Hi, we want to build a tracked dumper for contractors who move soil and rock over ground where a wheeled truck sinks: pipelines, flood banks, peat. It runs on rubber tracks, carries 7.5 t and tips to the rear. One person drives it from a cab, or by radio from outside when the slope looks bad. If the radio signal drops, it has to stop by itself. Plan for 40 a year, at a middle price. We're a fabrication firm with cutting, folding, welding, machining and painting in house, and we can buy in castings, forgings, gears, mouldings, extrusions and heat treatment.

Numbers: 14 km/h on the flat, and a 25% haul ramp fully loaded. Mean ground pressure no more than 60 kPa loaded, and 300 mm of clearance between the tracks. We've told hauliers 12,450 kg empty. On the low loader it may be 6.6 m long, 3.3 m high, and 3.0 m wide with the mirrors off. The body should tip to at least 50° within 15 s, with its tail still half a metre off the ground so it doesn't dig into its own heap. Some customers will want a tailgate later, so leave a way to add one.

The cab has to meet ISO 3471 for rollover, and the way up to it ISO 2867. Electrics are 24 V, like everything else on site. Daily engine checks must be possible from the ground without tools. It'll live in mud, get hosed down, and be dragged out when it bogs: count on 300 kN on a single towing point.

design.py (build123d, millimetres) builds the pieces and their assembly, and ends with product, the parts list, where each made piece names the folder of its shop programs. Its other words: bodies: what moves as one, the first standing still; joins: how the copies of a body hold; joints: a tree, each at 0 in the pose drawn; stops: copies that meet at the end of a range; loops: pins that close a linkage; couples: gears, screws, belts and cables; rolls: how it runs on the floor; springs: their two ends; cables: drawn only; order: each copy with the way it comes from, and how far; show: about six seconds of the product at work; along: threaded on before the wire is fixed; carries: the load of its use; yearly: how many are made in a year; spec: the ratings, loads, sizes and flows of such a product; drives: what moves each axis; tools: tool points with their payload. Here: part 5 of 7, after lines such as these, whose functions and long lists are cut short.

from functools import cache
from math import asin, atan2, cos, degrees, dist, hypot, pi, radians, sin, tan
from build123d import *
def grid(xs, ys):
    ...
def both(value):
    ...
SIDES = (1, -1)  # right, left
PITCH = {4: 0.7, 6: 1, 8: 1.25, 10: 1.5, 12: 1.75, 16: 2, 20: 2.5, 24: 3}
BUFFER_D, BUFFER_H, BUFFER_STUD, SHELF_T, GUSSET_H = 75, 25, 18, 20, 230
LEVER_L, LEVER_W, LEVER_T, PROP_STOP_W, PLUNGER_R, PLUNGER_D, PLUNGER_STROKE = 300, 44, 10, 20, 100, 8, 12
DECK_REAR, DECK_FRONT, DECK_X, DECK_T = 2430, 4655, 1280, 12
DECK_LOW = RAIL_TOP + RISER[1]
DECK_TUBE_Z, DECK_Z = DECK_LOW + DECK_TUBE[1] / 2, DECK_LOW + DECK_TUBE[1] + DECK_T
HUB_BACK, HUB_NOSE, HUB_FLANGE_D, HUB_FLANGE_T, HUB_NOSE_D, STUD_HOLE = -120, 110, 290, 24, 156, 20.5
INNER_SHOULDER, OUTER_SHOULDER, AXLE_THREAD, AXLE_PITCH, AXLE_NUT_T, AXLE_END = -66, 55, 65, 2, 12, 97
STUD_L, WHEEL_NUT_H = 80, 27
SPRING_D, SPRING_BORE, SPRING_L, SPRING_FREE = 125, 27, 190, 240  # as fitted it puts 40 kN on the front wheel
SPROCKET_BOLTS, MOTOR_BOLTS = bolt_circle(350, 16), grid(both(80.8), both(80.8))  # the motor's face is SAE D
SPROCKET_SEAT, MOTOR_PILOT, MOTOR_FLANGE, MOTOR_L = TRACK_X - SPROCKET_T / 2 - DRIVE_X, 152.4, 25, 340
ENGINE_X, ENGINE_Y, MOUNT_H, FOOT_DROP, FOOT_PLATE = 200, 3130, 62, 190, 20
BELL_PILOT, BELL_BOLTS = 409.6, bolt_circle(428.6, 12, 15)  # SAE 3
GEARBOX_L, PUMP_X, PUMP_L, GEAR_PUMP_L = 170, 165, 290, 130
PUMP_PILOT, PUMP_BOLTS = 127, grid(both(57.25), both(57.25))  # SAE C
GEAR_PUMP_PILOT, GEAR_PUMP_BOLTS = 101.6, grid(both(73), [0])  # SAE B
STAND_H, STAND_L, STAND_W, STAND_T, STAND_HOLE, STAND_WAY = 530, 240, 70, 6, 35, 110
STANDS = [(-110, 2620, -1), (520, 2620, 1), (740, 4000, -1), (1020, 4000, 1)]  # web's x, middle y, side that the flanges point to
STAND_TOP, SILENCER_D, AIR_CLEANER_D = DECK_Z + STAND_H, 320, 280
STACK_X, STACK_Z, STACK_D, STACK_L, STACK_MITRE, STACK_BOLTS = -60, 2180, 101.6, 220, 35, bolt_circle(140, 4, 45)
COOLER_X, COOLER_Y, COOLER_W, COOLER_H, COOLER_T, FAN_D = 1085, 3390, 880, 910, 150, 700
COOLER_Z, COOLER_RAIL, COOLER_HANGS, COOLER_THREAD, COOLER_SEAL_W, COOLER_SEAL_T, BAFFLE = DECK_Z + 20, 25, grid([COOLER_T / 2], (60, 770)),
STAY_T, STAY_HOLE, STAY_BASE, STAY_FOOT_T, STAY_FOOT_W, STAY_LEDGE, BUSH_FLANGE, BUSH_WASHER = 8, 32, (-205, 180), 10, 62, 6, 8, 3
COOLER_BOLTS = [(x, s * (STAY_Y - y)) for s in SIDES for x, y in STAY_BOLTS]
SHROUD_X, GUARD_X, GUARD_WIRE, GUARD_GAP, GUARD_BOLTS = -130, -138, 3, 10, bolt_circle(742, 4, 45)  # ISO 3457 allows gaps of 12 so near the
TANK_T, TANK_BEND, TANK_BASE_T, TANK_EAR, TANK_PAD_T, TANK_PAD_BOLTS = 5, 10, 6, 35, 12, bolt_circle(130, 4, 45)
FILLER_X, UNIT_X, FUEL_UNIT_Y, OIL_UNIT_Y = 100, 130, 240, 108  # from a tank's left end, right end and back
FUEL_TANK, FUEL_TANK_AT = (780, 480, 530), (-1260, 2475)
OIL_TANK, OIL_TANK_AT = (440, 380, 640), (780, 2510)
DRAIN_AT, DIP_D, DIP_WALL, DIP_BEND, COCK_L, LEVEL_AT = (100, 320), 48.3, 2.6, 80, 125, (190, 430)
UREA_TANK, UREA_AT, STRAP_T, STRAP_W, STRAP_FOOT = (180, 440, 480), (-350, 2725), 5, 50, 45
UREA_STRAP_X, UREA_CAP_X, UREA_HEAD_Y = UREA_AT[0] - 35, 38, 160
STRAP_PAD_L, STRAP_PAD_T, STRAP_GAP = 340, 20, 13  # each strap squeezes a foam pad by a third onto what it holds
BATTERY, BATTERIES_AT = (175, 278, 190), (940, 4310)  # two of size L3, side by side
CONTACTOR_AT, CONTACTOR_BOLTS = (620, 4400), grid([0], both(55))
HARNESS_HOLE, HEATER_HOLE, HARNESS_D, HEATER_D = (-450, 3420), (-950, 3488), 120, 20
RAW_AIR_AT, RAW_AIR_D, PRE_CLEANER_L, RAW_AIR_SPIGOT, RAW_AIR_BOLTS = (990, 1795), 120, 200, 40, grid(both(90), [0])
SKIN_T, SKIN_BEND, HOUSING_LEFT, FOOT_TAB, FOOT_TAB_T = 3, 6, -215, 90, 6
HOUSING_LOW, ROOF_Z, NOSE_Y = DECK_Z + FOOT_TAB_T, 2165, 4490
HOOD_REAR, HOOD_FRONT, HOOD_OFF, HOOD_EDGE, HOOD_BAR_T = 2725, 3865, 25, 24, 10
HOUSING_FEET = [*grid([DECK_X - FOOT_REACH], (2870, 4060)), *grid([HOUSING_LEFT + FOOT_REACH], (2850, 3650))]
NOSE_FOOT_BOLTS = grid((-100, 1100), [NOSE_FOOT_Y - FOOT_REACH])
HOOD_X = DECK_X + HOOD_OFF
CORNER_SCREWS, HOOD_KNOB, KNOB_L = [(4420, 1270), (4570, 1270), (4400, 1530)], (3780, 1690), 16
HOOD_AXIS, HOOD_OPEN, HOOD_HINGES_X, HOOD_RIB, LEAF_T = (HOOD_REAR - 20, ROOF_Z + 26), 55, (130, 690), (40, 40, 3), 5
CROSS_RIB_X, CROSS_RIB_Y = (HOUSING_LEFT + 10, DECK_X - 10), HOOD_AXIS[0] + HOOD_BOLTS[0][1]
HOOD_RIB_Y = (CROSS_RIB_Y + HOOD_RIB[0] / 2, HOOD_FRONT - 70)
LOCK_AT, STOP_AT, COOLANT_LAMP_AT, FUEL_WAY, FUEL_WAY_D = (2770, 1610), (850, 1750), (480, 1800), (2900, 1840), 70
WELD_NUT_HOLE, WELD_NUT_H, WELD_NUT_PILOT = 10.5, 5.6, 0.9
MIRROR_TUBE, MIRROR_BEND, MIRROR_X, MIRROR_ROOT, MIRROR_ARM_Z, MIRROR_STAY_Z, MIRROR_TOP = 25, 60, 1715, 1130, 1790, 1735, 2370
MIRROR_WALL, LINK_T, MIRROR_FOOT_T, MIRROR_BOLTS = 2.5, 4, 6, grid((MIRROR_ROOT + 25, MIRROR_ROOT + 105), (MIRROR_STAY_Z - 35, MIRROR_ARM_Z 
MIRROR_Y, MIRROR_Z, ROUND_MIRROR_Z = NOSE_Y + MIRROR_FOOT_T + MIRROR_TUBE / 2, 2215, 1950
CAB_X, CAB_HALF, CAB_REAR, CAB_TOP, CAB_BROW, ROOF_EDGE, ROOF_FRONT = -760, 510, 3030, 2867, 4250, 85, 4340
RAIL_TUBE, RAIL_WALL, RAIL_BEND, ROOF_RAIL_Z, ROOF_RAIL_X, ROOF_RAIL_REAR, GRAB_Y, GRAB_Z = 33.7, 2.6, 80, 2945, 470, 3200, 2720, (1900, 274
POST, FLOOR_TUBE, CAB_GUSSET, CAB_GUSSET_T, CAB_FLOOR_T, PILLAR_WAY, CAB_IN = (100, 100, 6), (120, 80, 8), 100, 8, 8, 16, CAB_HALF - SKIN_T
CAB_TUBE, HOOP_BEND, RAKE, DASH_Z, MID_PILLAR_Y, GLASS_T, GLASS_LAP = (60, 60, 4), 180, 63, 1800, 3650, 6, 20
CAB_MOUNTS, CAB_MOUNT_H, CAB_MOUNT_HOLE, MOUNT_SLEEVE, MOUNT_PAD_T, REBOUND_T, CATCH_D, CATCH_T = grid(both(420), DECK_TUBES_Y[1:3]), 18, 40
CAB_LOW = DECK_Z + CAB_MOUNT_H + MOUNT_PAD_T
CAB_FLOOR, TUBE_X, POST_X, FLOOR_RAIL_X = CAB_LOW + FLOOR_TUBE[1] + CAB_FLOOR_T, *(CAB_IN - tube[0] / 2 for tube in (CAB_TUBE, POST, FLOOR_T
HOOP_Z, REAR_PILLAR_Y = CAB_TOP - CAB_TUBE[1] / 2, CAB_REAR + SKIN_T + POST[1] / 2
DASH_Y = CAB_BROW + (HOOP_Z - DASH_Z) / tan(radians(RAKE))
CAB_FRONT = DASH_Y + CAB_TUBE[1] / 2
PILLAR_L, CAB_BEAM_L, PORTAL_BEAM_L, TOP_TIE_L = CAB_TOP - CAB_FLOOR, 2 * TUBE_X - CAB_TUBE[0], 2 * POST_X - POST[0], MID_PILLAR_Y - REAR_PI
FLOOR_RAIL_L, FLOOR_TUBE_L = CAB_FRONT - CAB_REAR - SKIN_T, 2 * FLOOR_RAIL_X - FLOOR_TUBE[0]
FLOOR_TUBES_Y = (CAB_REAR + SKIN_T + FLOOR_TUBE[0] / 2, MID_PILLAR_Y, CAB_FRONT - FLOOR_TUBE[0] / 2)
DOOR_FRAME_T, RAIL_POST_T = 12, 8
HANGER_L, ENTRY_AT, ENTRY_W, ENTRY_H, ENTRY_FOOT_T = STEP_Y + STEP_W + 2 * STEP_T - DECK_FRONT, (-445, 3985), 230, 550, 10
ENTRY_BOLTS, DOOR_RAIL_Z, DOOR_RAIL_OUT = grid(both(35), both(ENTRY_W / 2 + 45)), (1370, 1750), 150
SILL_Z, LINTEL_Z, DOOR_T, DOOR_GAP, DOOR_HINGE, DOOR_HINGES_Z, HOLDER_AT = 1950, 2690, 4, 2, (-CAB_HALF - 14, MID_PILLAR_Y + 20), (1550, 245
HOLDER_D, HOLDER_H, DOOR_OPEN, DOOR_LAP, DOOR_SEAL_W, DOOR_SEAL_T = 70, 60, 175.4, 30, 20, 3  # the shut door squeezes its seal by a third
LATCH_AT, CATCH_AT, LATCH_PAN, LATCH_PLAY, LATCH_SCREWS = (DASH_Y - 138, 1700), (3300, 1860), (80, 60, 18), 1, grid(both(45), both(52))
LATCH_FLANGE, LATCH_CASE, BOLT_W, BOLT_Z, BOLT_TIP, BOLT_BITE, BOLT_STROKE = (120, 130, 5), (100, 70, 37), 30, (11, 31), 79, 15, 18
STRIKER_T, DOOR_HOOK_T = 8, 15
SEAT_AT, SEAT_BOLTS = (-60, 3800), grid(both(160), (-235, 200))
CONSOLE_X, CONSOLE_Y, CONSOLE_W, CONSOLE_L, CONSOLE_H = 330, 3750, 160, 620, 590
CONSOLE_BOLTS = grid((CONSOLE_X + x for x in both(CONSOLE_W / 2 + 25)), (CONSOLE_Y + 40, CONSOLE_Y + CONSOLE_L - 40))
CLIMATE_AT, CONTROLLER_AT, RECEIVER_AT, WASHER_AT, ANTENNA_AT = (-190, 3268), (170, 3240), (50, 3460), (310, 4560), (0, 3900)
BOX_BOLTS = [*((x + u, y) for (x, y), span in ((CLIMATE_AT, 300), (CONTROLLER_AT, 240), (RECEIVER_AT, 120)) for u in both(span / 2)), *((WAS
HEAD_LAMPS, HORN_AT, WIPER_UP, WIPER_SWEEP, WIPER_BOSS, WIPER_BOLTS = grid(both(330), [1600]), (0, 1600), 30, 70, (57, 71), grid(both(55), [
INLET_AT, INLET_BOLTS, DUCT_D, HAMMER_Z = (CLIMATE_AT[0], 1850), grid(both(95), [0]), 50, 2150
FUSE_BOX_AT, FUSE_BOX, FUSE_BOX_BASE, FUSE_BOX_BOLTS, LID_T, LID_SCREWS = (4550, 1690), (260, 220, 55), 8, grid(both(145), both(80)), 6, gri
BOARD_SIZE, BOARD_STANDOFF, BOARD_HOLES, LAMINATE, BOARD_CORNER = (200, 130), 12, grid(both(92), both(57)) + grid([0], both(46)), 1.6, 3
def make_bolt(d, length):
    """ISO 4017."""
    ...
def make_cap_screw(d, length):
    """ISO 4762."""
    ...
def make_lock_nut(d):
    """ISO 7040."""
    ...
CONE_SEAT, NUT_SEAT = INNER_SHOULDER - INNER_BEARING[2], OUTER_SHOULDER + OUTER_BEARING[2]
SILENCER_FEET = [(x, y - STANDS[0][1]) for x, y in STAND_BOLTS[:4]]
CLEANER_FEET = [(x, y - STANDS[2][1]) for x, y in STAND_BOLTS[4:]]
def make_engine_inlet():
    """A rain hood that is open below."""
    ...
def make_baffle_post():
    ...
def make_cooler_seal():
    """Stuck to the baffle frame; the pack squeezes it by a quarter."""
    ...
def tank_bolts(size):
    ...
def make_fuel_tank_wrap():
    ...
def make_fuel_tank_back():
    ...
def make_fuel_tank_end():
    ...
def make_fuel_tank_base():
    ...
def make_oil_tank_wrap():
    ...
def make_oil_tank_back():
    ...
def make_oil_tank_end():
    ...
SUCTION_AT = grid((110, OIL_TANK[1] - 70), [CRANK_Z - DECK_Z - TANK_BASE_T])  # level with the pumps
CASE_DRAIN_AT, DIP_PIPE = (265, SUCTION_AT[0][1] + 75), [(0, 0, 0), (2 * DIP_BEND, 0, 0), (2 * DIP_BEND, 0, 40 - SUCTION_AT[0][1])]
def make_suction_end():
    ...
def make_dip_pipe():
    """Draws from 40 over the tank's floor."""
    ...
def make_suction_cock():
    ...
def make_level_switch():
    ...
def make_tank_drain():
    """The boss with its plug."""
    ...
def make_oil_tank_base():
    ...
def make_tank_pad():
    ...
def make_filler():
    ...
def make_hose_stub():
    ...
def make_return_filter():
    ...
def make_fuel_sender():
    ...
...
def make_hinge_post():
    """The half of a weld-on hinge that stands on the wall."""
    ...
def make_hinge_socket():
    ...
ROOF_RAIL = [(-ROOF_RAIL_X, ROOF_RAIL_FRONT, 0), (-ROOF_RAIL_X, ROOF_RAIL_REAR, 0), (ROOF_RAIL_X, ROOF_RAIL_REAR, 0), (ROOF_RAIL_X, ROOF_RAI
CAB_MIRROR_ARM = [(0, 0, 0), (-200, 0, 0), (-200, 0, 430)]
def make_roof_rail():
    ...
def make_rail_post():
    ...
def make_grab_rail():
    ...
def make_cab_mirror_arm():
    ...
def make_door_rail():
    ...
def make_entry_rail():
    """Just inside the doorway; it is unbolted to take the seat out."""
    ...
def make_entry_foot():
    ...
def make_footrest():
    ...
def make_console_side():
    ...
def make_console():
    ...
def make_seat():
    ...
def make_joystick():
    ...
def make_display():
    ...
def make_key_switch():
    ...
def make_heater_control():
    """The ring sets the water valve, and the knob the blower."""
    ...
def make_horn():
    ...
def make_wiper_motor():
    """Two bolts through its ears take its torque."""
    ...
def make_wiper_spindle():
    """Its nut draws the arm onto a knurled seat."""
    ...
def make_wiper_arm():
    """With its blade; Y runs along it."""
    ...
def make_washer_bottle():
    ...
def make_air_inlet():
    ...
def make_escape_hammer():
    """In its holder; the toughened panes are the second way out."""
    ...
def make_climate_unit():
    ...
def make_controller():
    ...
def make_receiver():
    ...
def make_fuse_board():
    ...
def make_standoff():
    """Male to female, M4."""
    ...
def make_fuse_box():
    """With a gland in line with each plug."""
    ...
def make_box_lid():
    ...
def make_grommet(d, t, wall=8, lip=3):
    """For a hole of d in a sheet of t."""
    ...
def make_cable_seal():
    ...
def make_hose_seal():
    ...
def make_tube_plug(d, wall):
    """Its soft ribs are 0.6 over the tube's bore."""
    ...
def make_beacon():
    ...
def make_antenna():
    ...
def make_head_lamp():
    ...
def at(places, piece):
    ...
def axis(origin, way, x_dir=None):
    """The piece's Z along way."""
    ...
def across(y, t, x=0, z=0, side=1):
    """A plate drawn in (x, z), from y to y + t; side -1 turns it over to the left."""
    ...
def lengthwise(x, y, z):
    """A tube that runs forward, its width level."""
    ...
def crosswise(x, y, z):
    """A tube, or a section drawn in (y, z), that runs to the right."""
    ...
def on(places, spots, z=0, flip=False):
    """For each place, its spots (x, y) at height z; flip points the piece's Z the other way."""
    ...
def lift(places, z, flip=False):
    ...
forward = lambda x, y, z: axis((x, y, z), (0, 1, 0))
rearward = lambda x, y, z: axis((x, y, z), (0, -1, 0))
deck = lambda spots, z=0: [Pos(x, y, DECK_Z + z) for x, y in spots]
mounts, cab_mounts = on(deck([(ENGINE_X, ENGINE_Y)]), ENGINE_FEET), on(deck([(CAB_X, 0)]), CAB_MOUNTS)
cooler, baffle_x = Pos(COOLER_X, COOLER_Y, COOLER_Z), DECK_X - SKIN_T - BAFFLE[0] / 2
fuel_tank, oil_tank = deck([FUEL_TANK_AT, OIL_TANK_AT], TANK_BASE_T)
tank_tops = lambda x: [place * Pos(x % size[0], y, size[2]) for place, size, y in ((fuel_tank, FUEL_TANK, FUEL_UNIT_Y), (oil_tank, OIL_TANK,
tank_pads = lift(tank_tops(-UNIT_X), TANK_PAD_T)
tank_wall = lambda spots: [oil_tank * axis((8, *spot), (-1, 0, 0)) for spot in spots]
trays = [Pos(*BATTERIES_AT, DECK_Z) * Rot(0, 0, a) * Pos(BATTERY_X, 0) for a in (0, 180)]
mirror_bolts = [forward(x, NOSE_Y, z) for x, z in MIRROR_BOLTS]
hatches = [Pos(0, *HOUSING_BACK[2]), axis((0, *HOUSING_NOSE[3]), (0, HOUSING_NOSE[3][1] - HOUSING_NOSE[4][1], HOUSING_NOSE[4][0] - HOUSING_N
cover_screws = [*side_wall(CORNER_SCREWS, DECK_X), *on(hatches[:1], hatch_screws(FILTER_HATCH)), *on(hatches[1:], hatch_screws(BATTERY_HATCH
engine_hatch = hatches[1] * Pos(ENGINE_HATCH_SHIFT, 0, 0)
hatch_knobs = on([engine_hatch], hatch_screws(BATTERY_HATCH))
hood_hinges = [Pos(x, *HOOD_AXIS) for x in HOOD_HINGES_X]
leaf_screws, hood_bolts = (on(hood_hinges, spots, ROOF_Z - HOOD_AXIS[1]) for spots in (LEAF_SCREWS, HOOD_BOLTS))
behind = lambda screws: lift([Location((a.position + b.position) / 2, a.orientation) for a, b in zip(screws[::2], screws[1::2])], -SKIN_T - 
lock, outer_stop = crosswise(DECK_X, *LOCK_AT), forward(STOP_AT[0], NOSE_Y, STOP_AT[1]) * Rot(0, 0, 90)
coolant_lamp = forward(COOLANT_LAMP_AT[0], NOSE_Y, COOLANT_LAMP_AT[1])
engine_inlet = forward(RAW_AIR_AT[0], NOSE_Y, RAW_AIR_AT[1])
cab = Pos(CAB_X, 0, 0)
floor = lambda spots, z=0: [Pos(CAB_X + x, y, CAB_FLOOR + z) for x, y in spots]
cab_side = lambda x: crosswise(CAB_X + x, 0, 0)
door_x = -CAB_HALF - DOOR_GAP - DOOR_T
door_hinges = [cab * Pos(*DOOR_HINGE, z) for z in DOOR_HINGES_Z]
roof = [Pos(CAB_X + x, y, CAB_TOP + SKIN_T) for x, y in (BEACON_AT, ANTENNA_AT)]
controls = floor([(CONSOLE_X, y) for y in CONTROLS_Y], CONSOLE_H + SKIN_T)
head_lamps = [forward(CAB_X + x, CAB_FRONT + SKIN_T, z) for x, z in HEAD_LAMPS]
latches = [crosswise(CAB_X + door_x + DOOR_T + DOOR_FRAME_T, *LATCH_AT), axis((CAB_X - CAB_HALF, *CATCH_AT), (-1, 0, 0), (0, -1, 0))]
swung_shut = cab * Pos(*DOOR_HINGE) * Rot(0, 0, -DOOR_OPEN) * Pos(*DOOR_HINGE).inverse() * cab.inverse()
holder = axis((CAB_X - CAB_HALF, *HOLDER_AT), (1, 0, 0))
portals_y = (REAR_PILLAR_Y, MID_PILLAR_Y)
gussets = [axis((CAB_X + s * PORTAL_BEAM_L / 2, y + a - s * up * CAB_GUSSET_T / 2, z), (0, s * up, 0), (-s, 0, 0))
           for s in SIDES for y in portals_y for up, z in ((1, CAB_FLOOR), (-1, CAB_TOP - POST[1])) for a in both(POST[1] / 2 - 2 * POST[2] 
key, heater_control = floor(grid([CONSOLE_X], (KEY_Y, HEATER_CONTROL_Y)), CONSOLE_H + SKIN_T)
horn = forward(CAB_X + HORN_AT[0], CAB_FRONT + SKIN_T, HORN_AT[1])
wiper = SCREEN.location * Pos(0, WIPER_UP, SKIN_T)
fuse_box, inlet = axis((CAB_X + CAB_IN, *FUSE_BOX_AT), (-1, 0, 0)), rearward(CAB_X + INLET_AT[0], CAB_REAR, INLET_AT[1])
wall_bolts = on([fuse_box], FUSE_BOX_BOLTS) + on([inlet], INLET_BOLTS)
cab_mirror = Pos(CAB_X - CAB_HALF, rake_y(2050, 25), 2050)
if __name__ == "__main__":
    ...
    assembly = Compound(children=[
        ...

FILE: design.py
        *at([Pos(baffle_x, COOLER_Y + y, COOLER_Z + BAFFLE[1]) for y in both((COOLER_W - BAFFLE[1]) / 2)], make_baffle_post()),  # Baffle post
        crosswise(baffle_x - BAFFLE[0] / 2 - COOLER_SEAL_T, COOLER_Y, COOLER_Z) * make_cooler_seal(),  # Cooler seal-1
        *at(on(deck([(COOLER_X, COOLER_Y)]), COOLER_BOLTS, STAY_FOOT_T), make_bolt(10, 20)),  # Cooler bolt
        fuel_tank * Pos(0, 0, -TANK_BASE_T) * make_fuel_tank_base(),  # Fuel tank base-1
        fuel_tank * crosswise(0, 0, 0) * make_fuel_tank_wrap(),  # Fuel tank wrap-1
        fuel_tank * across(0, TANK_T) * make_fuel_tank_back(),  # Fuel tank back-1
        *at([fuel_tank * crosswise(x, 0, 0) for x in (8, FUEL_TANK[0] - 8 - TANK_T)], make_fuel_tank_end()),  # Fuel tank end
        oil_tank * Pos(0, 0, -TANK_BASE_T) * make_oil_tank_base(),  # Oil tank base-1
        oil_tank * crosswise(0, 0, 0) * make_oil_tank_wrap(),  # Oil tank wrap-1
        oil_tank * across(0, TANK_T) * make_oil_tank_back(),  # Oil tank back-1
        oil_tank * crosswise(8, 0, 0) * make_suction_end(),  # Suction end-1
        oil_tank * crosswise(OIL_TANK[0] - 8 - TANK_T, 0, 0) * make_oil_tank_end(),  # Oil tank end-1
        *at(tank_wall(SUCTION_AT), make_suction_cock()),  # Suction cock
        *at([oil_tank * Pos(8 + TANK_T, *spot) for spot in SUCTION_AT], make_dip_pipe()),  # Dip pipe
        tank_wall([CASE_DRAIN_AT])[0] * make_hose_stub(),  # Hose stub-1
        tank_wall([LEVEL_AT])[0] * make_level_switch(),  # Level switch-1
        *at(on([fuel_tank, oil_tank], [DRAIN_AT], -TANK_BASE_T, flip=True), make_tank_drain()),  # Tank drain
        *at(tank_tops(FILLER_X), make_filler()),  # Filler
        *at(tank_tops(-UNIT_X), make_tank_pad()),  # Tank pad
        tank_pads[0] * make_fuel_sender(),  # Fuel sender-1
        tank_pads[1] * make_return_filter(),  # Return filter-1
        *at(on(tank_pads, TANK_PAD_BOLTS, 10), make_bolt(8, 20)),  # Tank unit bolt
        *at(on([fuel_tank], tank_bolts(FUEL_TANK)) + on([oil_tank], tank_bolts(OIL_TANK)), make_bolt(10, 16)),  # Tank bolt
        Pos(*UREA_AT, DECK_Z) * make_urea_cradle(),  # Urea cradle-1
        Pos(*UREA_AT, DECK_Z + TRAY_T) * make_urea_tank(),  # Urea tank-1
        crosswise(UREA_STRAP_X - STRAP_W / 2, UREA_AT[1], DECK_Z) * make_urea_strap(),  # Urea strap-1
        *at(trays, make_battery_tray()),  # Battery tray
        *at(lift(trays, TRAY_T), make_battery()),  # Battery
        across(BATTERIES_AT[1] - STRAP_W / 2, STRAP_W, BATTERIES_AT[0], DECK_Z) * make_battery_strap(),  # Battery strap-1
        *at([Pos(UREA_STRAP_X, UREA_AT[1], DECK_Z + UREA_STRAP[1] - STRAP_PAD_T) * Rot(0, 0, 90), Pos(*BATTERIES_AT, DECK_Z + BATTERY_STRAP[1] - STRAP_PAD_T)], make_strap_pad()),  # Strap pad
        *at(deck(STRAP_BOLTS, STRAP_T), make_bolt(10, 16)),  # Strap bolt
        Pos(*CONTACTOR_AT, DECK_Z) * make_contactor(),  # Contactor-1
        *at(on(deck([CONTACTOR_AT]), CONTACTOR_BOLTS, 5), make_bolt(10, 16)),  # Contactor bolt
        crosswise(HOUSING_LEFT + SKIN_T, 0, 0) * make_housing_back(),  # Housing back-1
        crosswise(HOUSING_LEFT + SKIN_T, 0, 0) * make_housing_nose(),  # Housing nose-1
        crosswise(DECK_X - SKIN_T, 0, 0) * make_housing_side(),  # Housing side-1
        crosswise(HOUSING_LEFT, 0, 0) * make_housing_wall(),  # Housing wall-1
        *at([place * Rot(0, 0, a) for place, a in zip(deck(HOUSING_FEET), (180, 180, 0, 0))], make_housing_foot()),  # Housing foot
        Pos(0, 0, DECK_Z) * make_nose_foot(),  # Nose foot-1
        *at(deck(HOUSING_FEET + NOSE_FOOT_BOLTS, FOOT_TAB_T), make_bolt(10, 16)),  # Housing bolt
        *at([Pos(0, y, ROOF_Z - SKIN_T - HOOD_BAR_T) for y in (HOOD_REAR + 30, HOOD_FRONT - 30)], make_hood_bar()),  # Hood bar
        crosswise(DECK_X, *HOOD_KNOB) * make_hood_boss(),  # Hood boss-1
        Pos() * make_hood(),  # Hood-1
        crosswise(CROSS_RIB_X[0], CROSS_RIB_Y, ROOF_Z - HOOD_RIB[1] / 2) * make_cross_rib(),  # Cross rib-1
        *at([lengthwise(x, HOOD_RIB_Y[0], ROOF_Z - HOOD_RIB[1] / 2) for x in HOOD_HINGES_X], make_hood_rib()),  # Hood rib
        *at(hood_hinges, make_hinge_base()),  # Hinge base
        *at(hood_hinges, make_hinge_leaf()),  # Hinge leaf
        *at(lift(leaf_screws, LEAF_T), make_button_screw(16)),  # Hood screw
        *at(lift(hood_bolts, SKIN_T + LEAF_T), make_bolt(8, 60)),  # Hood bolt
        *at(lift(hood_bolts, -HOOD_RIB[1], flip=True), make_lock_nut(8)),  # Hood nut
        *at([crosswise(HOOD_X + SKIN_T, *HOOD_KNOB), *lift(hatch_knobs, SKIN_T)], make_star_knob()),  # Star knob
        crosswise(DECK_X, 0, 0) * make_corner_cover(),  # Corner cover-1
        hatches[0] * make_filter_hatch(),  # Filter hatch-1
        hatches[1] * make_battery_hatch(),  # Battery hatch-1
        engine_hatch * make_battery_hatch(),  # Engine hatch-1
        *at(lift(cover_screws, SKIN_T), make_button_screw(16)),  # Cover screw
        *at(lift(cover_screws[:3] + wall_bolts, -SKIN_T, flip=True), make_weld_nut()),  # Weld nut
        *at(behind(cover_screws[3:7] + leaf_screws + mirror_bolts), make_short_nut_bar()),  # Short nut bar
        *at(behind(cover_screws[7:] + hatch_knobs), make_long_nut_bar()),  # Long nut bar
        lock * make_lock(),  # Lock-1
        coolant_lamp * make_coolant_lamp(),  # Coolant lamp-1
        engine_inlet * make_engine_inlet(),  # Engine inlet-1
        *at(on([engine_inlet], RAW_AIR_BOLTS, 5), make_bolt(8, 20)),  # Inlet bolt
        *at(on([engine_inlet], RAW_AIR_BOLTS, -SKIN_T, flip=True), make_lock_nut(8)),  # Inlet nut
        across(NOSE_Y, MIRROR_FOOT_T) * make_mirror_foot(),  # Mirror foot-1
        *at(lift(mirror_bolts, MIRROR_FOOT_T), make_bolt(8, 20)),  # Mirror bolt
        Pos(MIRROR_ROOT, MIRROR_Y, MIRROR_ARM_Z) * make_mirror_arm(),  # Mirror arm-1
        crosswise(MIRROR_ROOT, MIRROR_Y, MIRROR_STAY_Z) * make_mirror_stay(),  # Mirror stay-1
        across(MIRROR_Y - LINK_T / 2, LINK_T, MIRROR_ROOT + STAY_L - 20, MIRROR_STAY_Z) * make_mirror_link(),  # Mirror link-1
        Pos(MIRROR_X, MIRROR_Y, ROUND_MIRROR_Z) * make_round_mirror(),  # Round mirror-1
        cab * Pos(0, 0, CAB_FLOOR - CAB_FLOOR_T) * make_cab_floor(),  # Cab floor-1
        *at([lengthwise(CAB_X + x, CAB_REAR + SKIN_T, CAB_LOW + FLOOR_TUBE[1] / 2) for x in both(FLOOR_RAIL_X)], make_floor_rail()),  # Floor rail
        *at([cab * crosswise(-FLOOR_TUBE_L / 2, y, CAB_LOW + FLOOR_TUBE[1] / 2) for y in FLOOR_TUBES_Y], make_floor_tube()),  # Floor tube
        *at([p * Pos(0, 0, CAB_MOUNT_H) * Rot(0, 0, 180 * (x < 0)) for p, (x, _) in zip(cab_mounts, CAB_MOUNTS)], make_mount_pad()),  # Mount pad
        *at(cab_mounts, make_cab_mount()),  # Cab mount
        *at(lift(cab_mounts, DECK_LOW - DECK_Z, flip=True), make_rebound_ring()),  # Rebound ring
        *at(lift(cab_mounts, DECK_LOW - DECK_Z - REBOUND_T, flip=True), make_catch_washer()),  # Catch washer
        *at(lift(cab_mounts, DECK_LOW - DECK_Z - REBOUND_T - CATCH_T, flip=True), make_bolt(24, 180)),  # Cab bolt
        *at([cab_side(x) for x in both(TUBE_X)], make_cab_hoop()),  # Cab hoop
        *at([p * Rot(0, 0, a) for p, a in zip(floor(grid(both(POST_X), portals_y)), (-90, 90) * 2)], make_cab_pillar()),  # Cab pillar
        *at([cab * crosswise(-PORTAL_BEAM_L / 2, y, CAB_TOP - POST[1] / 2) for y in portals_y], make_portal_beam()),  # Portal beam
        *at([lengthwise(CAB_X + x, REAR_PILLAR_Y + POST[1] / 2, CAB_TOP - POST[1] / 2) for x in both(POST_X)], make_top_tie()),  # Top tie
        *at(gussets, make_cab_gusset()),  # Cab gusset
        *at([SCREEN.location * crosswise(-CAB_BEAM_L / 2, y, -CAB_TUBE[1] / 2) for y in (85, HEADER_UP)], make_cab_beam()),  # Cab beam
        SCREEN.location * make_cab_brow(),  # Cab brow-1
        cab_side(CAB_HALF - SKIN_T) * make_cab_right_wall(),  # Cab right wall-1
        cab_side(-CAB_HALF) * make_cab_left_wall(),  # Cab left wall-1
        across(CAB_REAR, SKIN_T, CAB_X) * make_cab_back(),  # Cab back-1
        cab_side(-CAB_HALF) * make_cab_front(),  # Cab front-1
        Pos(CAB_X, ROOF_Y, CAB_TOP + SKIN_T) * Rot(180, 0, 0) * make_cab_roof(),  # Cab roof-1
        SCREEN.location * make_windscreen(),  # Windscreen-1
        across(CAB_REAR - GLASS_T, GLASS_T, CAB_X) * make_back_glass(),  # Back glass-1
        *at([cab_side(CAB_HALF), cab_side(-CAB_HALF - GLASS_T)], make_quarter_glass()),  # Quarter glass
        cab_side(CAB_HALF) * make_side_glass(),  # Side glass-1
        cab_side(door_x) * make_door(),  # Door-1
        cab_side(door_x + DOOR_T) * make_door_frame(),  # Door frame-1
        cab_side(door_x - GLASS_T) * make_door_glass(),  # Door glass-1
        cab_side(door_x + DOOR_T) * make_door_seal(),  # Door seal-1
        *at(latches, make_door_latch()),  # Door latch
        *at(latches, make_latch_bolt()),  # Latch bolt
        *at(on(latches[:1], LATCH_SCREWS, LATCH_FLANGE[2]), make_bolt(8, 16)),  # Latch screw
        *at(on(latches[1:], LATCH_SCREWS, LATCH_FLANGE[2]), make_bolt(8, 20)),  # Catch screw
        cab_side(-CAB_IN) * make_catch_bar(),  # Catch bar-1
        swung_shut * latches[1] * Rot(90, 0, 0) * Pos(0, 0, -DOOR_HOOK_T / 2) * make_door_hook(),  # Door hook-1
        latches[0] * Pos(DASH_Y - CAB_TUBE[1] / 2 - LATCH_AT[0], 0, BOLT_Z[0] - STRIKER_T) * make_striker(),  # Striker-1
        *at(door_hinges, make_hinge_post()),  # Hinge post
        *at(door_hinges, make_hinge_socket()),  # Hinge socket
        holder * Pos(0, 0, -HOLDER_H) * make_door_holder(),  # Door holder-1
        holder * Pos(0, 0, SKIN_T) * make_lock_nut(12),  # Holder nut-1
        cab * Pos(0, 0, ROOF_RAIL_Z) * make_roof_rail(),  # Roof rail-1
        *at([*(cab * crosswise(x - RAIL_POST_T / 2, y, 0) for x, y in grid(both(ROOF_RAIL_X), (3360, 3790, 4220))), *(across(ROOF_RAIL_REAR - RAIL_POST_T / 2, RAIL_POST_T, CAB_X + x) for x in both(170))], make_rail_post()),  # Rail post
        cab * Pos(-TUBE_X - 8, 0, 0) * make_grab_rail(),  # Grab rail-1
        cab_mirror * make_cab_mirror_arm(),  # Cab mirror arm-1
        *at([Pos(MIRROR_X, MIRROR_Y, MIRROR_Z + 10), cab_mirror * Pos(-200, 0, 270)], make_mirror()),  # Mirror
        cab * Pos(-TUBE_X, CAB_FRONT + SKIN_T, 0) * make_door_rail(),  # Door rail-1
        floor([ENTRY_AT])[0] * make_entry_foot(),  # Entry foot-1
        floor([ENTRY_AT], ENTRY_FOOT_T)[0] * make_entry_rail(),  # Entry rail-1
        crosswise(CAB_X - 330, CAB_FRONT - 220, CAB_FLOOR) * make_footrest(),  # Footrest-1
        across(CONSOLE_Y, CONSOLE_L, CAB_X + CONSOLE_X, CAB_FLOOR) * make_console(),  # Console-1
        *at([across(CONSOLE_Y, CONSOLE_L, CAB_X + CONSOLE_X, CAB_FLOOR, s) for s in SIDES], make_console_side()),  # Console side
        *at(floor(CONSOLE_BOLTS, SKIN_T), make_bolt(8, 10)),  # Console bolt
        *at(floor(BOX_BOLTS, 5) + on(floor([SEAT_AT]), SEAT_BOLTS, 6) + on(floor([ENTRY_AT]), ENTRY_BOLTS, ENTRY_FOOT_T), make_bolt(8, 16)),  # Floor bolt
        floor([SEAT_AT])[0] * make_seat(),  # Seat-1
        *at([controls[0], outer_stop], make_stop_button()),  # Stop button
        controls[1] * make_joystick(),  # Joystick-1
        controls[2] * make_display(),  # Display-1
        key * make_key_switch(),  # Key switch-1
        heater_control * make_heater_control(),  # Heater control-1
        horn * make_horn(),  # Horn-1
        wiper * make_wiper_motor(),  # Wiper motor-1
        *at(on([wiper], WIPER_BOLTS, 5), make_bolt(8, 20)),  # Ear bolt
        *at(on([wiper], WIPER_BOLTS, -SKIN_T, flip=True), make_lock_nut(8)),  # Ear nut
        wiper * make_wiper_spindle(),  # Wiper spindle-1
        wiper * Rot(0, 0, WIPER_SWEEP / 2) * make_wiper_arm(),  # Wiper arm-1
        wiper * Pos(0, 0, WIPER_BOSS[1]) * make_lock_nut(8),  # Wiper nut-1
        floor([WASHER_AT])[0] * Rot(0, 0, 90) * make_washer_bottle(),  # Washer bottle-1
        inlet * make_air_inlet(),  # Air inlet-1
        cab * crosswise(-PORTAL_BEAM_L / 2, MID_PILLAR_Y, HAMMER_Z) * make_escape_hammer(),  # Escape hammer-1
        floor([CLIMATE_AT])[0] * make_climate_unit(),  # Climate unit-1
        floor([CONTROLLER_AT])[0] * make_controller(),  # Controller-1
        floor([RECEIVER_AT])[0] * make_receiver(),  # Receiver-1
        fuse_box * make_fuse_box(),  # Fuse box-1
        *at(lift(wall_bolts, 5), make_bolt(8, 16)),  # Wall bolt
        *at(on([fuse_box], BOARD_HOLES, FUSE_BOX_BASE), make_standoff()),  # Standoff
        fuse_box * Pos(0, 0, FUSE_BOX_BASE + BOARD_STANDOFF) * make_fuse_board(),  # Fuse board-1
        *at(on([fuse_box], BOARD_HOLES, FUSE_BOX_BASE + BOARD_STANDOFF + LAMINATE), make_cap_screw(4, 8)),  # Board screw
        fuse_box * Pos(0, 0, FUSE_BOX[2]) * make_box_lid(),  # Box lid-1
        *at(on([fuse_box], LID_SCREWS, FUSE_BOX[2] + LID_T), make_cap_screw(4, 16)),  # Lid screw
        *at(deck((HARNESS_HOLE, HEATER_HOLE), -DECK_T), make_grommet(HARNESS_D, DECK_T)),  # Grommet
        Pos(*HARNESS_HOLE, CAB_FLOOR - CAB_FLOOR_T) * make_cable_seal(),  # Cable seal-1
        Pos(*HEATER_HOLE, CAB_FLOOR - CAB_FLOOR_T) * make_hose_seal(),  # Hose seal-1
        crosswise(HOUSING_LEFT, *FUEL_WAY) * make_grommet(FUEL_WAY_D, SKIN_T),  # Wall grommet-1
        crosswise(*STANDS[1][:2], DECK_Z + STAND_H / 2) * make_grommet(STAND_WAY, STAND_T),  # Stand grommet-1
        rearward(CAB_X - POST_X, REAR_PILLAR_Y + POST[1] / 2, CAB_FLOOR + PILLAR_L / 2) * make_grommet(PILLAR_WAY, POST[2], 5, 1),  # Pillar grommet-1
        *at([Pos(MIRROR_X, MIRROR_Y, MIRROR_TOP), crosswise(MIRROR_ROOT + STAY_L, MIRROR_Y, MIRROR_STAY_Z), *(axis((MIRROR_ROOT, MIRROR_Y, z), (-1, 0, 0)) for z in (MIRROR_ARM_Z, MIRROR_STAY_Z)), cab_mirror * Pos(CAB_MIRROR_ARM[-1])], make_tube_plug(MIRROR_TUBE, MIRROR_WALL)),  # Tube plug
        *at([forward(CAB_X + x, y, ROOF_RAIL_Z) for x, y, _ in (ROOF_RAIL[0], ROOF_RAIL[-1])], make_tube_plug(RAIL_TUBE, RAIL_WALL)),  # Rail plug
        roof[0] * make_beacon(),  # Beacon-1
        roof[1] * make_antenna(),  # Antenna-1
        *at(head_lamps, make_head_lamp()),  # Head lamp
        *at(lift([*controls, *roof, *head_lamps, lock, outer_stop, heater_control, key, horn, wiper, coolant_lamp], -SKIN_T, flip=True), make_ring_nut()),  # Ring nut
    ])


# ---------------------------------------------------------------- the product
S355, S235, WEAR = "structural steel S355", "mild steel S235", "wear steel 450 HB"
CRMO, BRONZE, IRON, ALUMINIUM = "alloy steel 42CrMo4", "phosphor bronze", "ductile iron", "aluminium 5052-H32"
BLACK, WHITE, GREY, ZINC, RUBBER, PLASTIC = "#232323 paint", "#f1f0ec paint", "#62646a paint", "zinc steel", "black rubber", "black plastic"
UP, DOWN, FRONT, BACK, RIGHT, LEFT = [0, 0, 1], [0, 0, -1], [0, 1, 0], [0, -1, 0], [1, 0, 0], [-1, 0, 0]


def made(material, finish, *names, **more):
    return {name: {"folder": name.lower().replace(" ", "_"), "material": material, "finish": finish, **more} for name in names}


def bought(name, finish, kg, material="steel", **more):
    return {"bought": name, "finish": finish, "material": material, "grams": round(kg * 1000), **more}


def thread(d, start, end, male=False, pitch=None):
    return {"male": male, "d": d, "pitch": pitch or PITCH[d], "from": list(start), "to": list(end)}


def tapped(d, spots, z0, z1):
    return [thread(d, (x, y, z0), (x, y, z1)) for x, y in spots]


def some(name, count=1, group=0):
    """The names of count copies: the first lot, or a later one."""
    return [f"{name}-{group * count + k + 1}" for k in range(count)]


def one(*names, number=1):
    return [f"{name}-{number}" for name in names]


def cheeks(link, k):
    """The inner and the outer cheek of a side's idler, beam or arm."""
    return one(f"Inner {link} cheek", f"{link.capitalize()} cheek", number=k + 1)


def join(how, few, many):
    """Joins each of few to its even share of many."""
    return [[few[k * len(few) // len(many)], copy, how] for k, copy in enumerate(many)]


def weld(few, many):
    """MAG fillet and corner seams."""
    return join("weld", few, many)


def put(copies, way, travel):
    return {"put": copies, "from": way, "travel": travel}


def route(copies, *moves):
    """A way in of several moves, listed from the copies' place outward."""
    return {"put": copies, "path": [list(move) for move in moves]}


def aside(name, steps, way, travel):
    """A group that is built aside, and its way in."""
    return [{"group": name, "steps": steps}, put([f"@{name}"], way, travel)]


FINAL_DRIVE = "two-stage planetary gearbox 28:1, 20 kNm final drive with spring-applied brake and face seal"
MOTOR = "variable axial-piston hydraulic motor 125 cm3, 420 bar, with speed pickup, throttled to take 3 s back to full displacement"
ADJUSTER = "hydraulic track tension cylinder 100/60 x 140 with spherical eyes, check valve, relief valve 200 bar, and recoil accumulator of 2 L charged to 140 bar"
RAM = "double-acting hydraulic cylinder 100/60 x 700, 200 bar, with spherical eyes and load-holding valve"
LATCH = "paddle slam latch with lock, spring bolt 30 x 20 of stroke 18, and a grip at its tail"
PLUNGER = "spring-loaded index plunger M16 x 1.5, pin 8, stroke 12"
HOOD_HINGE = "counterbalance torque hinge 90 Nm with spring cartridges, holding at any angle"
WIPER = "sealed wiper motor 24 V 2 A, 6 A stalled, sweep 70 degrees"
COVER_SCREWS = some("Cover screw", 11)  # corner cover, filter hatch, battery hatch
PANEL_THREAD = [thread(22, (0, 0, 0), (0, 0, -25), True, 1)]
NIPPLE_THREAD = [thread(8, (0, 0, 0), (0, 0, -6), True)]

PIECES = {
    **made(S355, BLACK, "Frame side", "Frame rail", "Riser", "Rail cap", "Riser cap", "Rear cross tube", "Cross tube", "Rest tube", "Nose plate", "Belly strip",
           "Belly plate", "Bulkhead", "Drive bulkhead", "Bay floor", "Pivot web", "Pivot housing", "Buffer shelf", "Buffer gusset", "Spring plate", "Spring lug", "Spring seat",
           "Anchor tube", "Anchor stud", "Drive tube", "Drive ring", "Ram lug", "Pin boss", "Hinge bracket", "Hinge boss", "Bumper", "Tow eye", "Deck tube", "Deck tube cap",
           "Sill", "Sill cap", "Step hanger", "Step", "Step side", "Top step", "Step bracket"),
    **made(S355, "#c9903c paint", "Hitch plate"),
    **made(S355, GREY, "Drum shell", "Drum end", "Drum band"),
    **made(BRONZE, "bronze", "Hinge bush"),
    "Belly bolt": {"bought": "ISO4017 M12x25"},
    "Drum bolt": {"bought": "ISO4017 M16x40"},

    "Grease nipple": bought("grease nipple DIN 71412 A M8", ZINC, 0.006, threads=NIPPLE_THREAD),
    "Line fitting": bought("push-in fitting M8 for grease line 6", "brass", 0.012, "brass", threads=NIPPLE_THREAD),
    "Grease block": bought("progressive grease divider, one nipple to six outlets", ZINC, 1.5),
    "Tail lamp": bought("round LED tail and stop lamp 24 V 4 W, three leads", "#7a4636 plastic", 0.25, "PC", threads=[thread(16, (0, 0, 0), (0, 0, -14), True)]),
    "Track": bought("endless rubber track belt 750 x 105 x 100, steel cord and cores", "#4a3c2e rubber", 1000, "rubber NR"),
    **made(S355, BLACK, "Wheel disc", "Wheel rim", "Idler cheek", "Arm boss", "Beam cheek", "Beam flange", "Arm cheek", "Arm top", "Arm bottom", "Axle sleeve",
           "Inner idler cheek", "Inner beam cheek", "Inner arm cheek"),
    **made(S355, ZINC, "End cap", "Hub cap", "Anchor washer"),
    **made("rubber NR", RUBBER, "Wheel tread"),
    **made(IRON, BLACK, "Hub"),
    **made(CRMO, "steel", "Stub axle", threads=[thread(AXLE_THREAD, (0, 0, AXLE_END), (0, 0, NUT_SEAT - 1), True, AXLE_PITCH)]),
    **made(CRMO, "steel", "Trunnion", "Cone spacer"),
    **made(CRMO, BLACK, "Sprocket"),
    **made(BRONZE, "bronze", "Pivot bush"),
    "Wheel stud": bought("knurled wheel stud M20 x 1.5 x 80, 10.9", ZINC, 0.24, threads=[thread(20, (0, 0, STUD_L), (0, 0, HUB_FLANGE_T + 4), True, 1.5)]),
    "Wheel nut": bought("wheel nut DIN 74361 H M20 x 1.5", ZINC, 0.16, threads=[thread(20, (0, 0, 0), (0, 0, WHEEL_NUT_H), pitch=1.5)]),
    "Inner cup": bought("taper roller bearing 32017 X", "steel", 0.4),
    "Inner cone": bought("taper roller bearing 32017 X", "steel", 0.95),
    "Outer cup": bought("taper roller bearing 32014 X", "steel", 0.27),
    "Outer cone": bought("taper roller bearing 32014 X", "steel", 0.58),
    "Hub seal": bought("cassette shaft seal 110 x 140 x 15", RUBBER, 0.25, "rubber NBR"),
    "Pivot seal": bought("cassette shaft seal 170 x 190 x 15", RUBBER, 0.3, "rubber NBR"),
    "Axle nut": bought("lock nut KM 13, M65 x 2", "steel", 0.2, threads=[thread(AXLE_THREAD, (0, 0, 0), (0, 0, AXLE_NUT_T), pitch=AXLE_PITCH)]),
    "Tab washer": bought("lock washer MB 13", "steel", 0.03),
    "Cap ring": {"bought": "ORING 105x3", "material": "rubber NBR"},
    "Cap bolt": {"bought": "ISO4017 M8x25"},
    "Adjuster barrel": bought(ADJUSTER, BLACK, 27),
    "Adjuster rod": bought(ADJUSTER, "chrome", 12),
    "Arm spring": bought(f"polyurethane spring {SPRING_D} x {SPRING_FREE}, free; 0.8 kN/mm", "#b8862c rubber", 3.3, "rubber"),
    "End cap bolt": {"bought": "ISO4017 M16x45"},
    "Buffer": bought("rubber bump stop 75 x 25 with M12 stud", RUBBER, 0.25, "rubber NR", threads=[thread(12, (0, 0, BUFFER_H), (0, 0, BUFFER_H + BUFFER_STUD), True)]),
    "Sprocket bolt": {"bought": "ISO4017 M20x80"},
    "Draw bolt": {"bought": "ISO4017 M20x80"},
    "Drive spindle": bought(FINAL_DRIVE, BLACK, 90, threads=tapped(20, MOTOR_BOLTS, 0, 35)),
    "Drive hub": bought(FINAL_DRIVE, BLACK, 105, threads=tapped(20, SPROCKET_BOLTS, SPROCKET_SEAT, SPROCKET_SEAT - 34)),
    "Drive sun": bought(FINAL_DRIVE, "steel", 5),
    "Drive bolt": {"bought": "ISO4017 M20x55"},
    "Travel motor": bought(MOTOR, GREY, 42),
    "Motor shaft": bought(MOTOR, "steel", 14),
    "Motor screw": {"bought": "ISO4762 M20x55"},
    **made(WEAR, WHITE, "Trough", "Tail floor", "Tail bevel", "Tail side", "Liner"),
    **made(S355, WHITE, "Tail lip", "Top rail", "Runner", "Runner foot", "Runner tie", "Hinge web", "Front rib web", "Front rib strap", "Rear rib web",
           "Rear rib strap", "Outrigger", "Lashing hook", "Headboard", "Board gusset", "Visor rib", "Visor bar", "Board post", "Knee rib", "Hinge eye", "Prop cup"),
    "Eye boss": {"folder": "pin_boss", "material": S355, "finish": WHITE},
    **made(CRMO, "steel", "Hinge pin", "Ram pin", "Arm pin"),
    **made(S355, ZINC, "Keeper", "Blanking plate"),
    "Keeper bolt": {"bought": "ISO4017 M10x25"},
    "Ram barrel": bought(RAM, BLACK, 34),
    "Ram rod": bought(RAM, "chrome", 25),
    **made(S355, BLACK, "Deck plate", "Prop lug", "Prop quadrant", "Prop stop", "Stand", "Silencer brace", "Cleaner brace", "Cooler stay", "Stay foot"),
    **made(S355, BLACK, "Prop", "Prop shaft", "Prop lever"),
    "Prop ball": bought("weld-on steel ball 60", BLACK, 0.89),
    "Plunger": bought(PLUNGER, ZINC, 0.05, threads=[thread(16, (0, 0, 0), (0, 0, -LEVER_T), True, 1.5)]),
    "Plunger pin": bought(PLUNGER, PLASTIC, 0.04),
    "Body pad": bought("steel-backed rubber buffer pad 160 x 120 x 20", RUBBER, 0.9, "rubber NR"),
    **made(S235, BLACK, "Fuel tank base", "Fuel tank wrap", "Fuel tank back", "Fuel tank end", "Oil tank base", "Oil tank wrap", "Oil tank back",
           "Oil tank end", "Suction end", "Tank pad", "Battery tray", "Urea cradle"),
    **made(S235, "steel", "Dip pipe"),
    **made(S235, ZINC, "Urea strap", "Battery strap"),
    "Strap pad": {"bought": f"self-adhesive EPDM foam strip {STRAP_W} x {STRAP_PAD_T}", "finish": RUBBER, "material": "foam"},
    **made("stainless steel 304", "stainless steel", "Stack flange", "Stack tube"),
    **{name: {"bought": size} for size, names in {
        "ISO4762 M8x20": ["Pad screw"], "ISO4762 M16x25": ["Spring screw"], "ISO4017 M16x35": ["Anchor bolt"], "ISO4017 M8x75": ["Prop bolt"], "ISO7040 M8": ["Prop nut", "Inlet nut", "Ear nut"],
        "ISO4017 M8x16": ["Sensor bolt", "Grease block bolt", "Guard bolt", "Latch screw"], "ISO4017 M8x20": ["Stack bolt", "Tank unit bolt", "Inlet bolt", "Ear bolt", "Catch screw"],
        "ISO4017 M10x16": ["Mount bolt", "Stand bolt", "Tank bolt", "Strap bolt", "Contactor bolt", "Alarm bolt", "Blanking bolt"], "ISO4017 M10x20": ["Cooler bolt"],
        "ISO4017 M10x25": ["Valve bolt", "Can bolt"], "ISO4017 M10x35": ["Bell bolt"], "ISO4017 M12x40": ["Pump bolt"], "ISO4017 M12x45": ["Bush bolt"],
        "ISO4017 M16x50": ["Engine bolt"]}.items() for name in names},
    "Reversing alarm": bought("reversing alarm 24 V 0.3 A, IP68", PLASTIC, 0.35, "PA6-GF30"),
    "Camera": bought("reversing camera 24 V 2 W, IP69K", PLASTIC, 0.4, "PA6-GF30"),
    "Body switch": bought("inductive proximity switch 24 V, 20 mm range", "#e07818 plastic", 0.2, "PBT-GF30"),
    "Valve block": bought("solenoid valve block for tipping, 24 V 2 x 1.2 A, 60 L/min, relief 200 bar for raising and 60 bar on the rod side", ZINC, 32),
    "Mount": bought("rubber-metal machine mount 100 x 62, M16", RUBBER, 1.6, threads=tapped(16, [(0, 0)], MOUNT_H, MOUNT_H - 40)),
    "Engine": bought("six-cylinder turbodiesel engine 6.7 L 186 kW, with 24 V starter, 70 A alternator, controller and jacketed exhaust manifold", "#a8261e paint", 580,
                     threads=[thread(10, (x, 0, z), (x, 25, z)) for x, z in BELL_BOLTS]),
    "Coupling": bought("elastic flywheel coupling SAE 11.5", BLACK, 16),
    "Pump gearbox": bought("pump splitter drive, SAE 3 to two SAE C pads", GREY, 110,
                           threads=tapped(12, [(s * PUMP_X + x, y) for s in SIDES for x, y in PUMP_BOLTS], GEARBOX_L, GEARBOX_L - 28)),
    "Travel pump": bought("closed-loop axial-piston pump 90 cm3, 420 bar, 24 V control throttled to centre in 3 s, with charge pump, pressure sensor, and brake valve with check valve and throttle that close the brake after 3 s", GREY, 66,
                          threads=tapped(12, GEAR_PUMP_BOLTS, PUMP_L, PUMP_L - 28)),
    "Gear pump": bought("gear pump 28 cm3, 210 bar, SAE B", "aluminium", 9),
    "Aftertreatment": bought("exhaust aftertreatment: catalyst, particle filter and urea doser", "stainless steel", 85, "stainless steel 304",
                             threads=tapped(10, SILENCER_FEET, 0, 25) + tapped(8, [(STACK_X + x, y) for x, y in STACK_BOLTS], STACK_Z - STAND_TOP, STACK_Z - STAND_TOP - 14)),
    "Air cleaner": bought("air cleaner with pre-cleaner, outlet spigot 100 and restriction sensor", PLASTIC, 12, "PA6-GF30", threads=tapped(10, CLEANER_FEET, 0, 25)),
    "Intake elbow": bought("air intake hump hose, elbow of 90 degrees, bore 100", RUBBER, 0.8, "rubber EPDM"),
    "Hose clamp": bought("worm-drive hose clip DIN 3017, 100-120 x 12", "stainless steel", 0.05, "stainless steel 304"),
    "Engine inlet": bought("air inlet hood with spigot 120", PLASTIC, 0.5, "PP"),
    "Cooler": bought("cooling pack for water, charge air and oil, with header tank 5.5 L, its level switch 24 V, pressure cap 1 bar, hydraulic fan 700, and its relief and make-up valve 200 bar",
                     "#4c5054 paint", 128, "aluminium",
                     threads=[*(thread(12, (x, s * COOLER_W / 2, z), (x, s * (COOLER_W / 2 - COOLER_THREAD), z)) for s in SIDES for x, z in COOLER_HANGS),
                              *(thread(8, (GUARD_X, y, COOLER_H / 2 + z), (GUARD_X + 18, y, COOLER_H / 2 + z)) for y, z in GUARD_BOLTS)]),
    "Fan guard": bought("wire finger guard for a 700 fan, gaps of 10", ZINC, 2.2),
    "Cooler bush": bought("rubber grommet mount 50 for a hole of 32, with steel sleeve and washer for M12", RUBBER, 0.12, "rubber NR"),
    "Cooler seal": {"bought": f"self-adhesive EPDM foam strip {COOLER_SEAL_W} x {COOLER_SEAL_T}", "finish": RUBBER, "material": "foam"},
    "Hose stub": bought("weld-on hose stub DN40", "steel", 0.25),
    "Suction cock": bought("weld-on ball valve DN40 with hose stub", "steel", 1.6),
    "Level switch": bought("oil level switch 24 V with weld-on boss", ZINC, 0.25),
    "Tank drain": bought("weld-on drain boss G1/2 with magnetic plug", BLACK, 0.2),
    "Filler": bought("weld-on filler neck with breather cap", BLACK, 0.6),
    "Fuel sender": bought("fuel pickup with level sender 24 V and flange O-ring", "aluminium", 1.2, "aluminium"),
    "Return filter": bought("tank-top return filter 13 micron, 200 L/min, with bypass and flange O-ring", "aluminium", 4, "aluminium"),
    "Urea tank": bought("urea tank module 38 L with pump and level sender", "#dfe3e6 plastic", 7, "HDPE"),
    "Battery": bought("AGM battery 12 V 75 Ah, size L3", PLASTIC, 21, "PP"),
    "Contactor": bought("battery main switch, remote, 24 V 250 A, with 40 A fuse for the cab and 1 A fuse for the coolant lamp", PLASTIC, 0.7, "PBT-GF30"),
    **made(S235, BLACK, "Housing back", "Housing nose", "Housing side", "Housing wall", "Housing foot", "Nose foot", "Hood bar", "Hood boss", "Filter hatch", "Battery hatch",
           "Short nut bar", "Long nut bar", "Baffle rail", "Baffle post"),
    **made(S355, BLACK, "Mirror foot", "Mirror arm", "Mirror stay", "Mirror link"),
    "Engine hatch": {"folder": "battery_hatch", "material": S235, "finish": BLACK},
    **made(S235, WHITE, "Corner cover"),
    **made(ALUMINIUM, WHITE, "Hood"),
    **made("aluminium 6063-T6", WHITE, "Cross rib", "Hood rib"),
    "Hinge base": bought(HOOD_HINGE, BLACK, 1.9),
    "Hinge leaf": bought(HOOD_HINGE, BLACK, 0.9),
    "Star knob": bought("star knob DIN 6336, 32, with stud M8 x 16", PLASTIC, 0.025, threads=[thread(8, (0, 0, 0), (0, 0, -KNOB_L), True)]),
    "Hood bolt": {"bought": "ISO4017 M8x60"},
    "Hood nut": {"bought": "ISO7040 M8"},
    "Housing bolt": {"bought": "ISO4017 M10x16"},
    "Hood screw": {"bought": "ISO7380 M8x16"},
    "Cover screw": {"bought": "ISO7380 M8x16"},
    "Weld nut": bought("weld nut DIN 929 M8", BLACK, 0.005, threads=[thread(8, (0, 0, -WELD_NUT_PILOT), (0, 0, WELD_NUT_H))]),
    "Mirror bolt": {"bought": "ISO4017 M8x20"},
    "Lock": bought("key barrel for the battery main switch, 22 mm", "chrome", 0.06, "zinc", threads=PANEL_THREAD),
    "Coolant lamp": bought("green LED pilot lamp 22 mm, 24 V 0.02 A, IP67", "#2e9a48 plastic", 0.03, "PC", threads=PANEL_THREAD),
    "Round mirror": bought("convex mirror 210 with tube clamp", "chrome", 0.7, "ABS"),
    **made(S355, BLACK, "Cab floor", "Floor rail", "Floor tube", "Mount pad", "Cab hoop", "Cab pillar", "Portal beam", "Top tie", "Cab gusset", "Cab beam", "Cab mirror arm", "Striker",
           "Catch bar", "Door hook"),
    **made(S355, ZINC, "Catch washer"),
    **made(S235, BLACK, "Cab right wall", "Cab left wall", "Cab back", "Cab front", "Cab brow", "Cab roof", "Door", "Door frame", "Roof rail", "Rail post", "Grab rail",
           "Door rail", "Entry rail", "Entry foot", "Footrest"),
    **made(S235, GREY, "Console", "Console side"),
    **made("FR4", "green", "Fuse board"),
    **{name: {"bought": f"toughened glass 6 mm, {name.lower()}", "finish": "clear", "material": "glass"} for name in ("Windscreen", "Back glass", "Quarter glass", "Side glass", "Door glass")},
    "Cab mount": bought("centre-bonded cab mount 100 x 18 with steel sleeve for M24", RUBBER, 0.7, "rubber NR"),
    "Rebound ring": bought("rebound rubber 74 x 12 for the cab mount", RUBBER, 0.05, "rubber NR"),
    "Cab bolt": {"bought": "ISO4017 M24x180"},
    "Console bolt": {"bought": "ISO4017 M8x10"},
    "Wall bolt": {"bought": "ISO4017 M8x16"},
    "Lid screw": {"bought": "ISO4762 M4x16"},
    "Floor bolt": {"bought": "ISO4017 M8x16"},
    "Board screw": {"bought": "ISO4762 M4x8"},
    "Holder nut": {"bought": "ISO7040 M12"},
    "Door holder": bought("rubber buffer 70 x 60, M12 stud", RUBBER, 0.35, "rubber NR", threads=[thread(12, (0, 0, HOLDER_H), (0, 0, HOLDER_H + BUFFER_STUD), True)]),
    "Door seal": {"bought": "self-adhesive EPDM foam strip 20 x 3", "finish": RUBBER, "material": "foam"},
    "Hinge post": bought("weld-on lift-off hinge 20 x 120, half with the pin", BLACK, 0.2),
    "Hinge socket": bought("weld-on lift-off hinge 20 x 120, half with the bore", BLACK, 0.19),
    "Door latch": bought(LATCH, BLACK, 0.9),
    "Latch bolt": bought(LATCH, ZINC, 0.35),
    "Mirror": bought("mirror 145 x 320 with tube clamp", "chrome", 0.9, "ABS"),
    "Seat": bought("sprung seat with arm rests, belt and seat switch", "#303236 plastic", 42),
    "Stop button": bought("emergency stop button 22 mm, two break contacts 24 V 3 A", "#c0281e plastic", 0.05, "PA6", threads=PANEL_THREAD),
    "Joystick": bought("CAN joystick with enabling switch and tip buttons, 24 V", PLASTIC, 0.5, "PA6-GF30", threads=PANEL_THREAD),
    "Display": bought("5 inch CAN display with rotary controller, 24 V 0.5 A", PLASTIC, 1.1, "PA6-GF30", threads=PANEL_THREAD),
    "Key switch": bought("ignition key switch 22 mm, three poles 24 V 6 A: off, cab, remote", "chrome", 0.08, "zinc", threads=PANEL_THREAD),
    "Heater control": bought("heater control 22 mm, 24 V: blower off and three speeds, water valve shut to open", PLASTIC, 0.1, "PA6", threads=PANEL_THREAD),
    "Horn": bought("disc horn 24 V 2 A", PLASTIC, 0.25, threads=PANEL_THREAD),
    "Wiper motor": bought(WIPER, PLASTIC, 1.1, threads=PANEL_THREAD),
    "Wiper spindle": bought(WIPER, "steel", 0.04, threads=[thread(8, (0, 0, WIPER_BOSS[1] + 11), (0, 0, WIPER_BOSS[1] - 2), True)]),
    "Wiper arm": bought("wiper arm with washer jet and blade 600", PLASTIC, 0.35),
    "Wiper nut": {"bought": "ISO7040 M8"},
    "Washer bottle": bought("washer bottle 2 L with pump 24 V 1 A", "#dfe3e6 plastic", 0.4, "HDPE"),
    "Air inlet": bought("fresh-air inlet with dust filter and spigot 50", PLASTIC, 0.4, "PP"),
    "Escape hammer": bought("emergency hammer in a self-adhesive holder", "#c0281e plastic", 0.15, "ABS"),
    "Fuse box": bought("sealed die-cast box 260 x 220 x 55, IP67, with cable glands", GREY, 1.6, "aluminium",
                       threads=tapped(4, BOARD_HOLES, FUSE_BOX_BASE, 1) + tapped(4, LID_SCREWS, FUSE_BOX[2], FUSE_BOX[2] - 12)),
    "Box lid": bought("lid with gasket for the sealed box 260 x 220", GREY, 0.6, "aluminium"),
    "Climate unit": bought("cab heater for engine coolant and fresh air, with three-speed blower 24 V 4 A and motorised water valve", PLASTIC, 14, "PP"),
    "Controller": bought("sealed drive controller 24 V with CAN, tilt sensor, twelve 3 A valve outputs, and on a supply of their own seven 3 A signal outputs and an 8 A wiper output",
                         "aluminium", 1.6, "aluminium"),
    "Receiver": bought("radio control receiver 24 V with CAN and stop relay", "#e0b020 plastic", 0.7, "PA6-GF30"),
    "Standoff": {"bought": "hexagon standoff M4 x 12, male to female", "finish": "brass", "material": "brass",
                 "threads": [thread(4, (0, 0, 0), (0, 0, -6), True), thread(4, (0, 0, BOARD_STANDOFF), (0, 0, 3))]},
    "Grommet": {"bought": "rubber grommet 120 x 12", "finish": RUBBER, "material": "rubber EPDM"},
    "Cable seal": {"bought": "closed membrane grommet 120 x 8, pierced for 19 cables", "finish": RUBBER, "material": "rubber EPDM"},
    "Hose seal": {"bought": "closed membrane grommet 120 x 8, pierced for two hoses", "finish": RUBBER, "material": "rubber EPDM"},
    "Wall grommet": {"bought": "rubber grommet 70 x 3", "finish": RUBBER, "material": "rubber EPDM"},
    "Pillar grommet": {"bought": "rubber grommet 16 x 6", "finish": RUBBER, "material": "rubber EPDM"},
    "Stand grommet": {"bought": "rubber grommet 110 x 6", "finish": RUBBER, "material": "rubber EPDM"},
    "Tube plug": {"bought": "ribbed plug for tube 25 x 2.5", "finish": PLASTIC, "material": "TPE"},
    "Rail plug": {"bought": "ribbed plug for tube 33.7 x 2.6", "finish": PLASTIC, "material": "TPE"},
    "Beacon": bought("LED beacon 24 V 15 W", "#d8502c plastic", 0.6, "PC", threads=PANEL_THREAD),
    "Antenna": bought("low radio antenna", PLASTIC, 0.15, "ASA", threads=PANEL_THREAD),
    "Head lamp": bought("LED work lamp 24 V 30 W", "#d8dade plastic", 0.7, "aluminium", threads=PANEL_THREAD),
    "Ring nut": {"bought": "ring nut M22 x 1", "finish": ZINC, "material": "steel", "threads": [thread(22, (0, 0, 0), (0, 0, 8), pitch=1)]},
}

JOINS = [
    # frame
    *(j for side in some("Frame side", 2) for j in weld([side], [*some("Bulkhead", 8), *some("Drive bulkhead", 2), *some("Bay floor", 3), *one("Anchor tube", "Nose plate", "Bumper")])),
    *(j for name, count in (("Frame rail", 2), ("Belly strip", 2), ("Pivot housing", 6), ("Buffer shelf", 8), ("Buffer gusset", 8), ("Spring lug", 4), ("Anchor stud", 2), ("Drive tube", 2))
      for j in weld(some("Frame side", 2), some(name, count))),
    *(j for rail in some("Frame rail", 2) for j in weld([rail], one("Rear cross tube", "Cross tube", "Rest tube"))),
    *weld(some("Frame rail", 2), some("Riser", 2)),
    *weld(some("Frame rail", 2), some("Rail cap", 4)),
    *weld(some("Riser", 2), some("Riser cap", 4)),
    *weld(some("Bay floor", 3), some("Bulkhead", 6)),
    *weld(some("Bay floor", 3) * 2, some("Pivot web", 6)),
    *weld(some("Pivot web", 6), some("Bulkhead", 6) * 2),
    *weld(some("Pivot web", 6), some("Pivot housing", 6)),
    *weld(some("Buffer shelf", 8), some("Buffer gusset", 8)),
    *weld(some("Drive tube", 2), some("Drive ring", 2)),
    *weld(["Bulkhead-3"], some("Ram lug", 4)),
    *weld(some("Ram lug", 4), some("Pin boss", 4)),
    *weld(one("Rear cross tube"), some("Hinge bracket", 4)),
    *weld(some("Hinge boss", 2), some("Hinge bracket", 4)),
    *join("press", some("Hinge boss", 2), some("Hinge bush", 4)),
    *weld(one("Bumper"), [*one("Hitch plate"), *some("Tow eye", 2)]),
    *weld(one("Nose plate"), some("Tow eye", 2, 1)),
    *weld(one("Drum shell"), some("Drum end", 2) + some("Drum band", 2)),
    *weld(some("Riser", 2), some("Deck tube", 4) * 2),
    *weld(some("Sill", 2), some("Deck tube", 4) * 2),
    *weld(some("Sill", 2), some("Sill cap", 4)),
    *weld(some("Deck tube", 4), some("Deck tube cap", 8)),
    *weld(["Deck tube-4"], one("Step hanger", "Step side")),
    *weld(one("Step hanger"), ["Step side-2", "Sill cap-5"]),
    *weld(some("Step side", 2), some("Step", 2) * 2),
    *weld(one("Step bracket"), ["Sill-2", "Deck plate-1", "Top step-1"]),
    *weld(one("Top step"), one("Step side")),
    # running gear
    *weld(some("Wheel disc", 16), some("Wheel rim", 16)),
    *join("overmould", some("Wheel tread", 16), some("Wheel rim", 16)),
    *(j for name, count in (("Wheel stud", 64), ("Inner cup", 8), ("Outer cup", 8), ("Hub seal", 8)) for j in join("press", some("Hub", 8), some(name, count))),
    *join("press", some("Axle sleeve", 8), some("Stub axle", 8)),
    *(j for name in ("Pivot bush", "Pivot seal") for j in join("press", some("Pivot housing", 6), some(name, 12))),
    *join("press", some("Drive sun", 2), some("Motor shaft", 2)),  # a sliding spline
    *weld(cheeks("idler", 0)[::-1] + cheeks("idler", 1), some("Arm boss", 4)),
    *(j for k in (0, 1) for name, parts in (("idler", [f"Trunnion-{3 * k + 1}", f"Axle sleeve-{4 * k + 1}"]),
                                            ("beam", [f"Trunnion-{3 * k + 2}", *some("Axle sleeve", 4, k)[1:3], *some("Beam flange", 2, k)]),
                                            ("arm", [f"Trunnion-{3 * k + 3}", f"Axle sleeve-{4 * k + 4}", *one("Arm top", "Arm bottom", "Spring plate", number=k + 1)]))
      for side in cheeks(name, k) for j in weld([side], parts)),
    # body
    *weld(one("Trough"), [*one("Tail floor", "Headboard"), *some("Tail bevel", 2), *some("Tail side", 2), *some("Top rail", 2), *some("Runner", 4), *some("Runner tie", 5)[1:],
                          *some("Front rib web", 4), *some("Rear rib web", 4), *some("Outrigger", 6), *some("Lashing hook", 2), *some("Board gusset", 2)]),
    *weld(one("Tail floor"), [*some("Tail bevel", 2), *some("Runner", 4), "Tail lip-1"]),
    *weld(some("Tail side", 2), some("Tail bevel", 2)),
    *weld(some("Tail side", 2), some("Top rail", 2)),
    *weld(one("Tail lip"), some("Top rail", 2) + some("Tail side", 2)),
    *weld(some("Runner foot", 2), some("Runner", 4)),
    *weld(some("Hinge web", 2), some("Runner", 4)),
    *weld(["Runner-1", "Runner-3"], some("Runner tie", 5) * 2),
    *weld(some("Runner", 4), some("Eye boss", 4)[1::-1] + some("Eye boss", 2, 1)),
    *weld(some("Runner", 4), some("Hinge eye", 4)),
    *(j for name, count in (("Front rib web", 4), ("Rear rib web", 4), ("Outrigger", 6)) for j in weld(["Runner-2", "Runner-4"], some(name, count))),
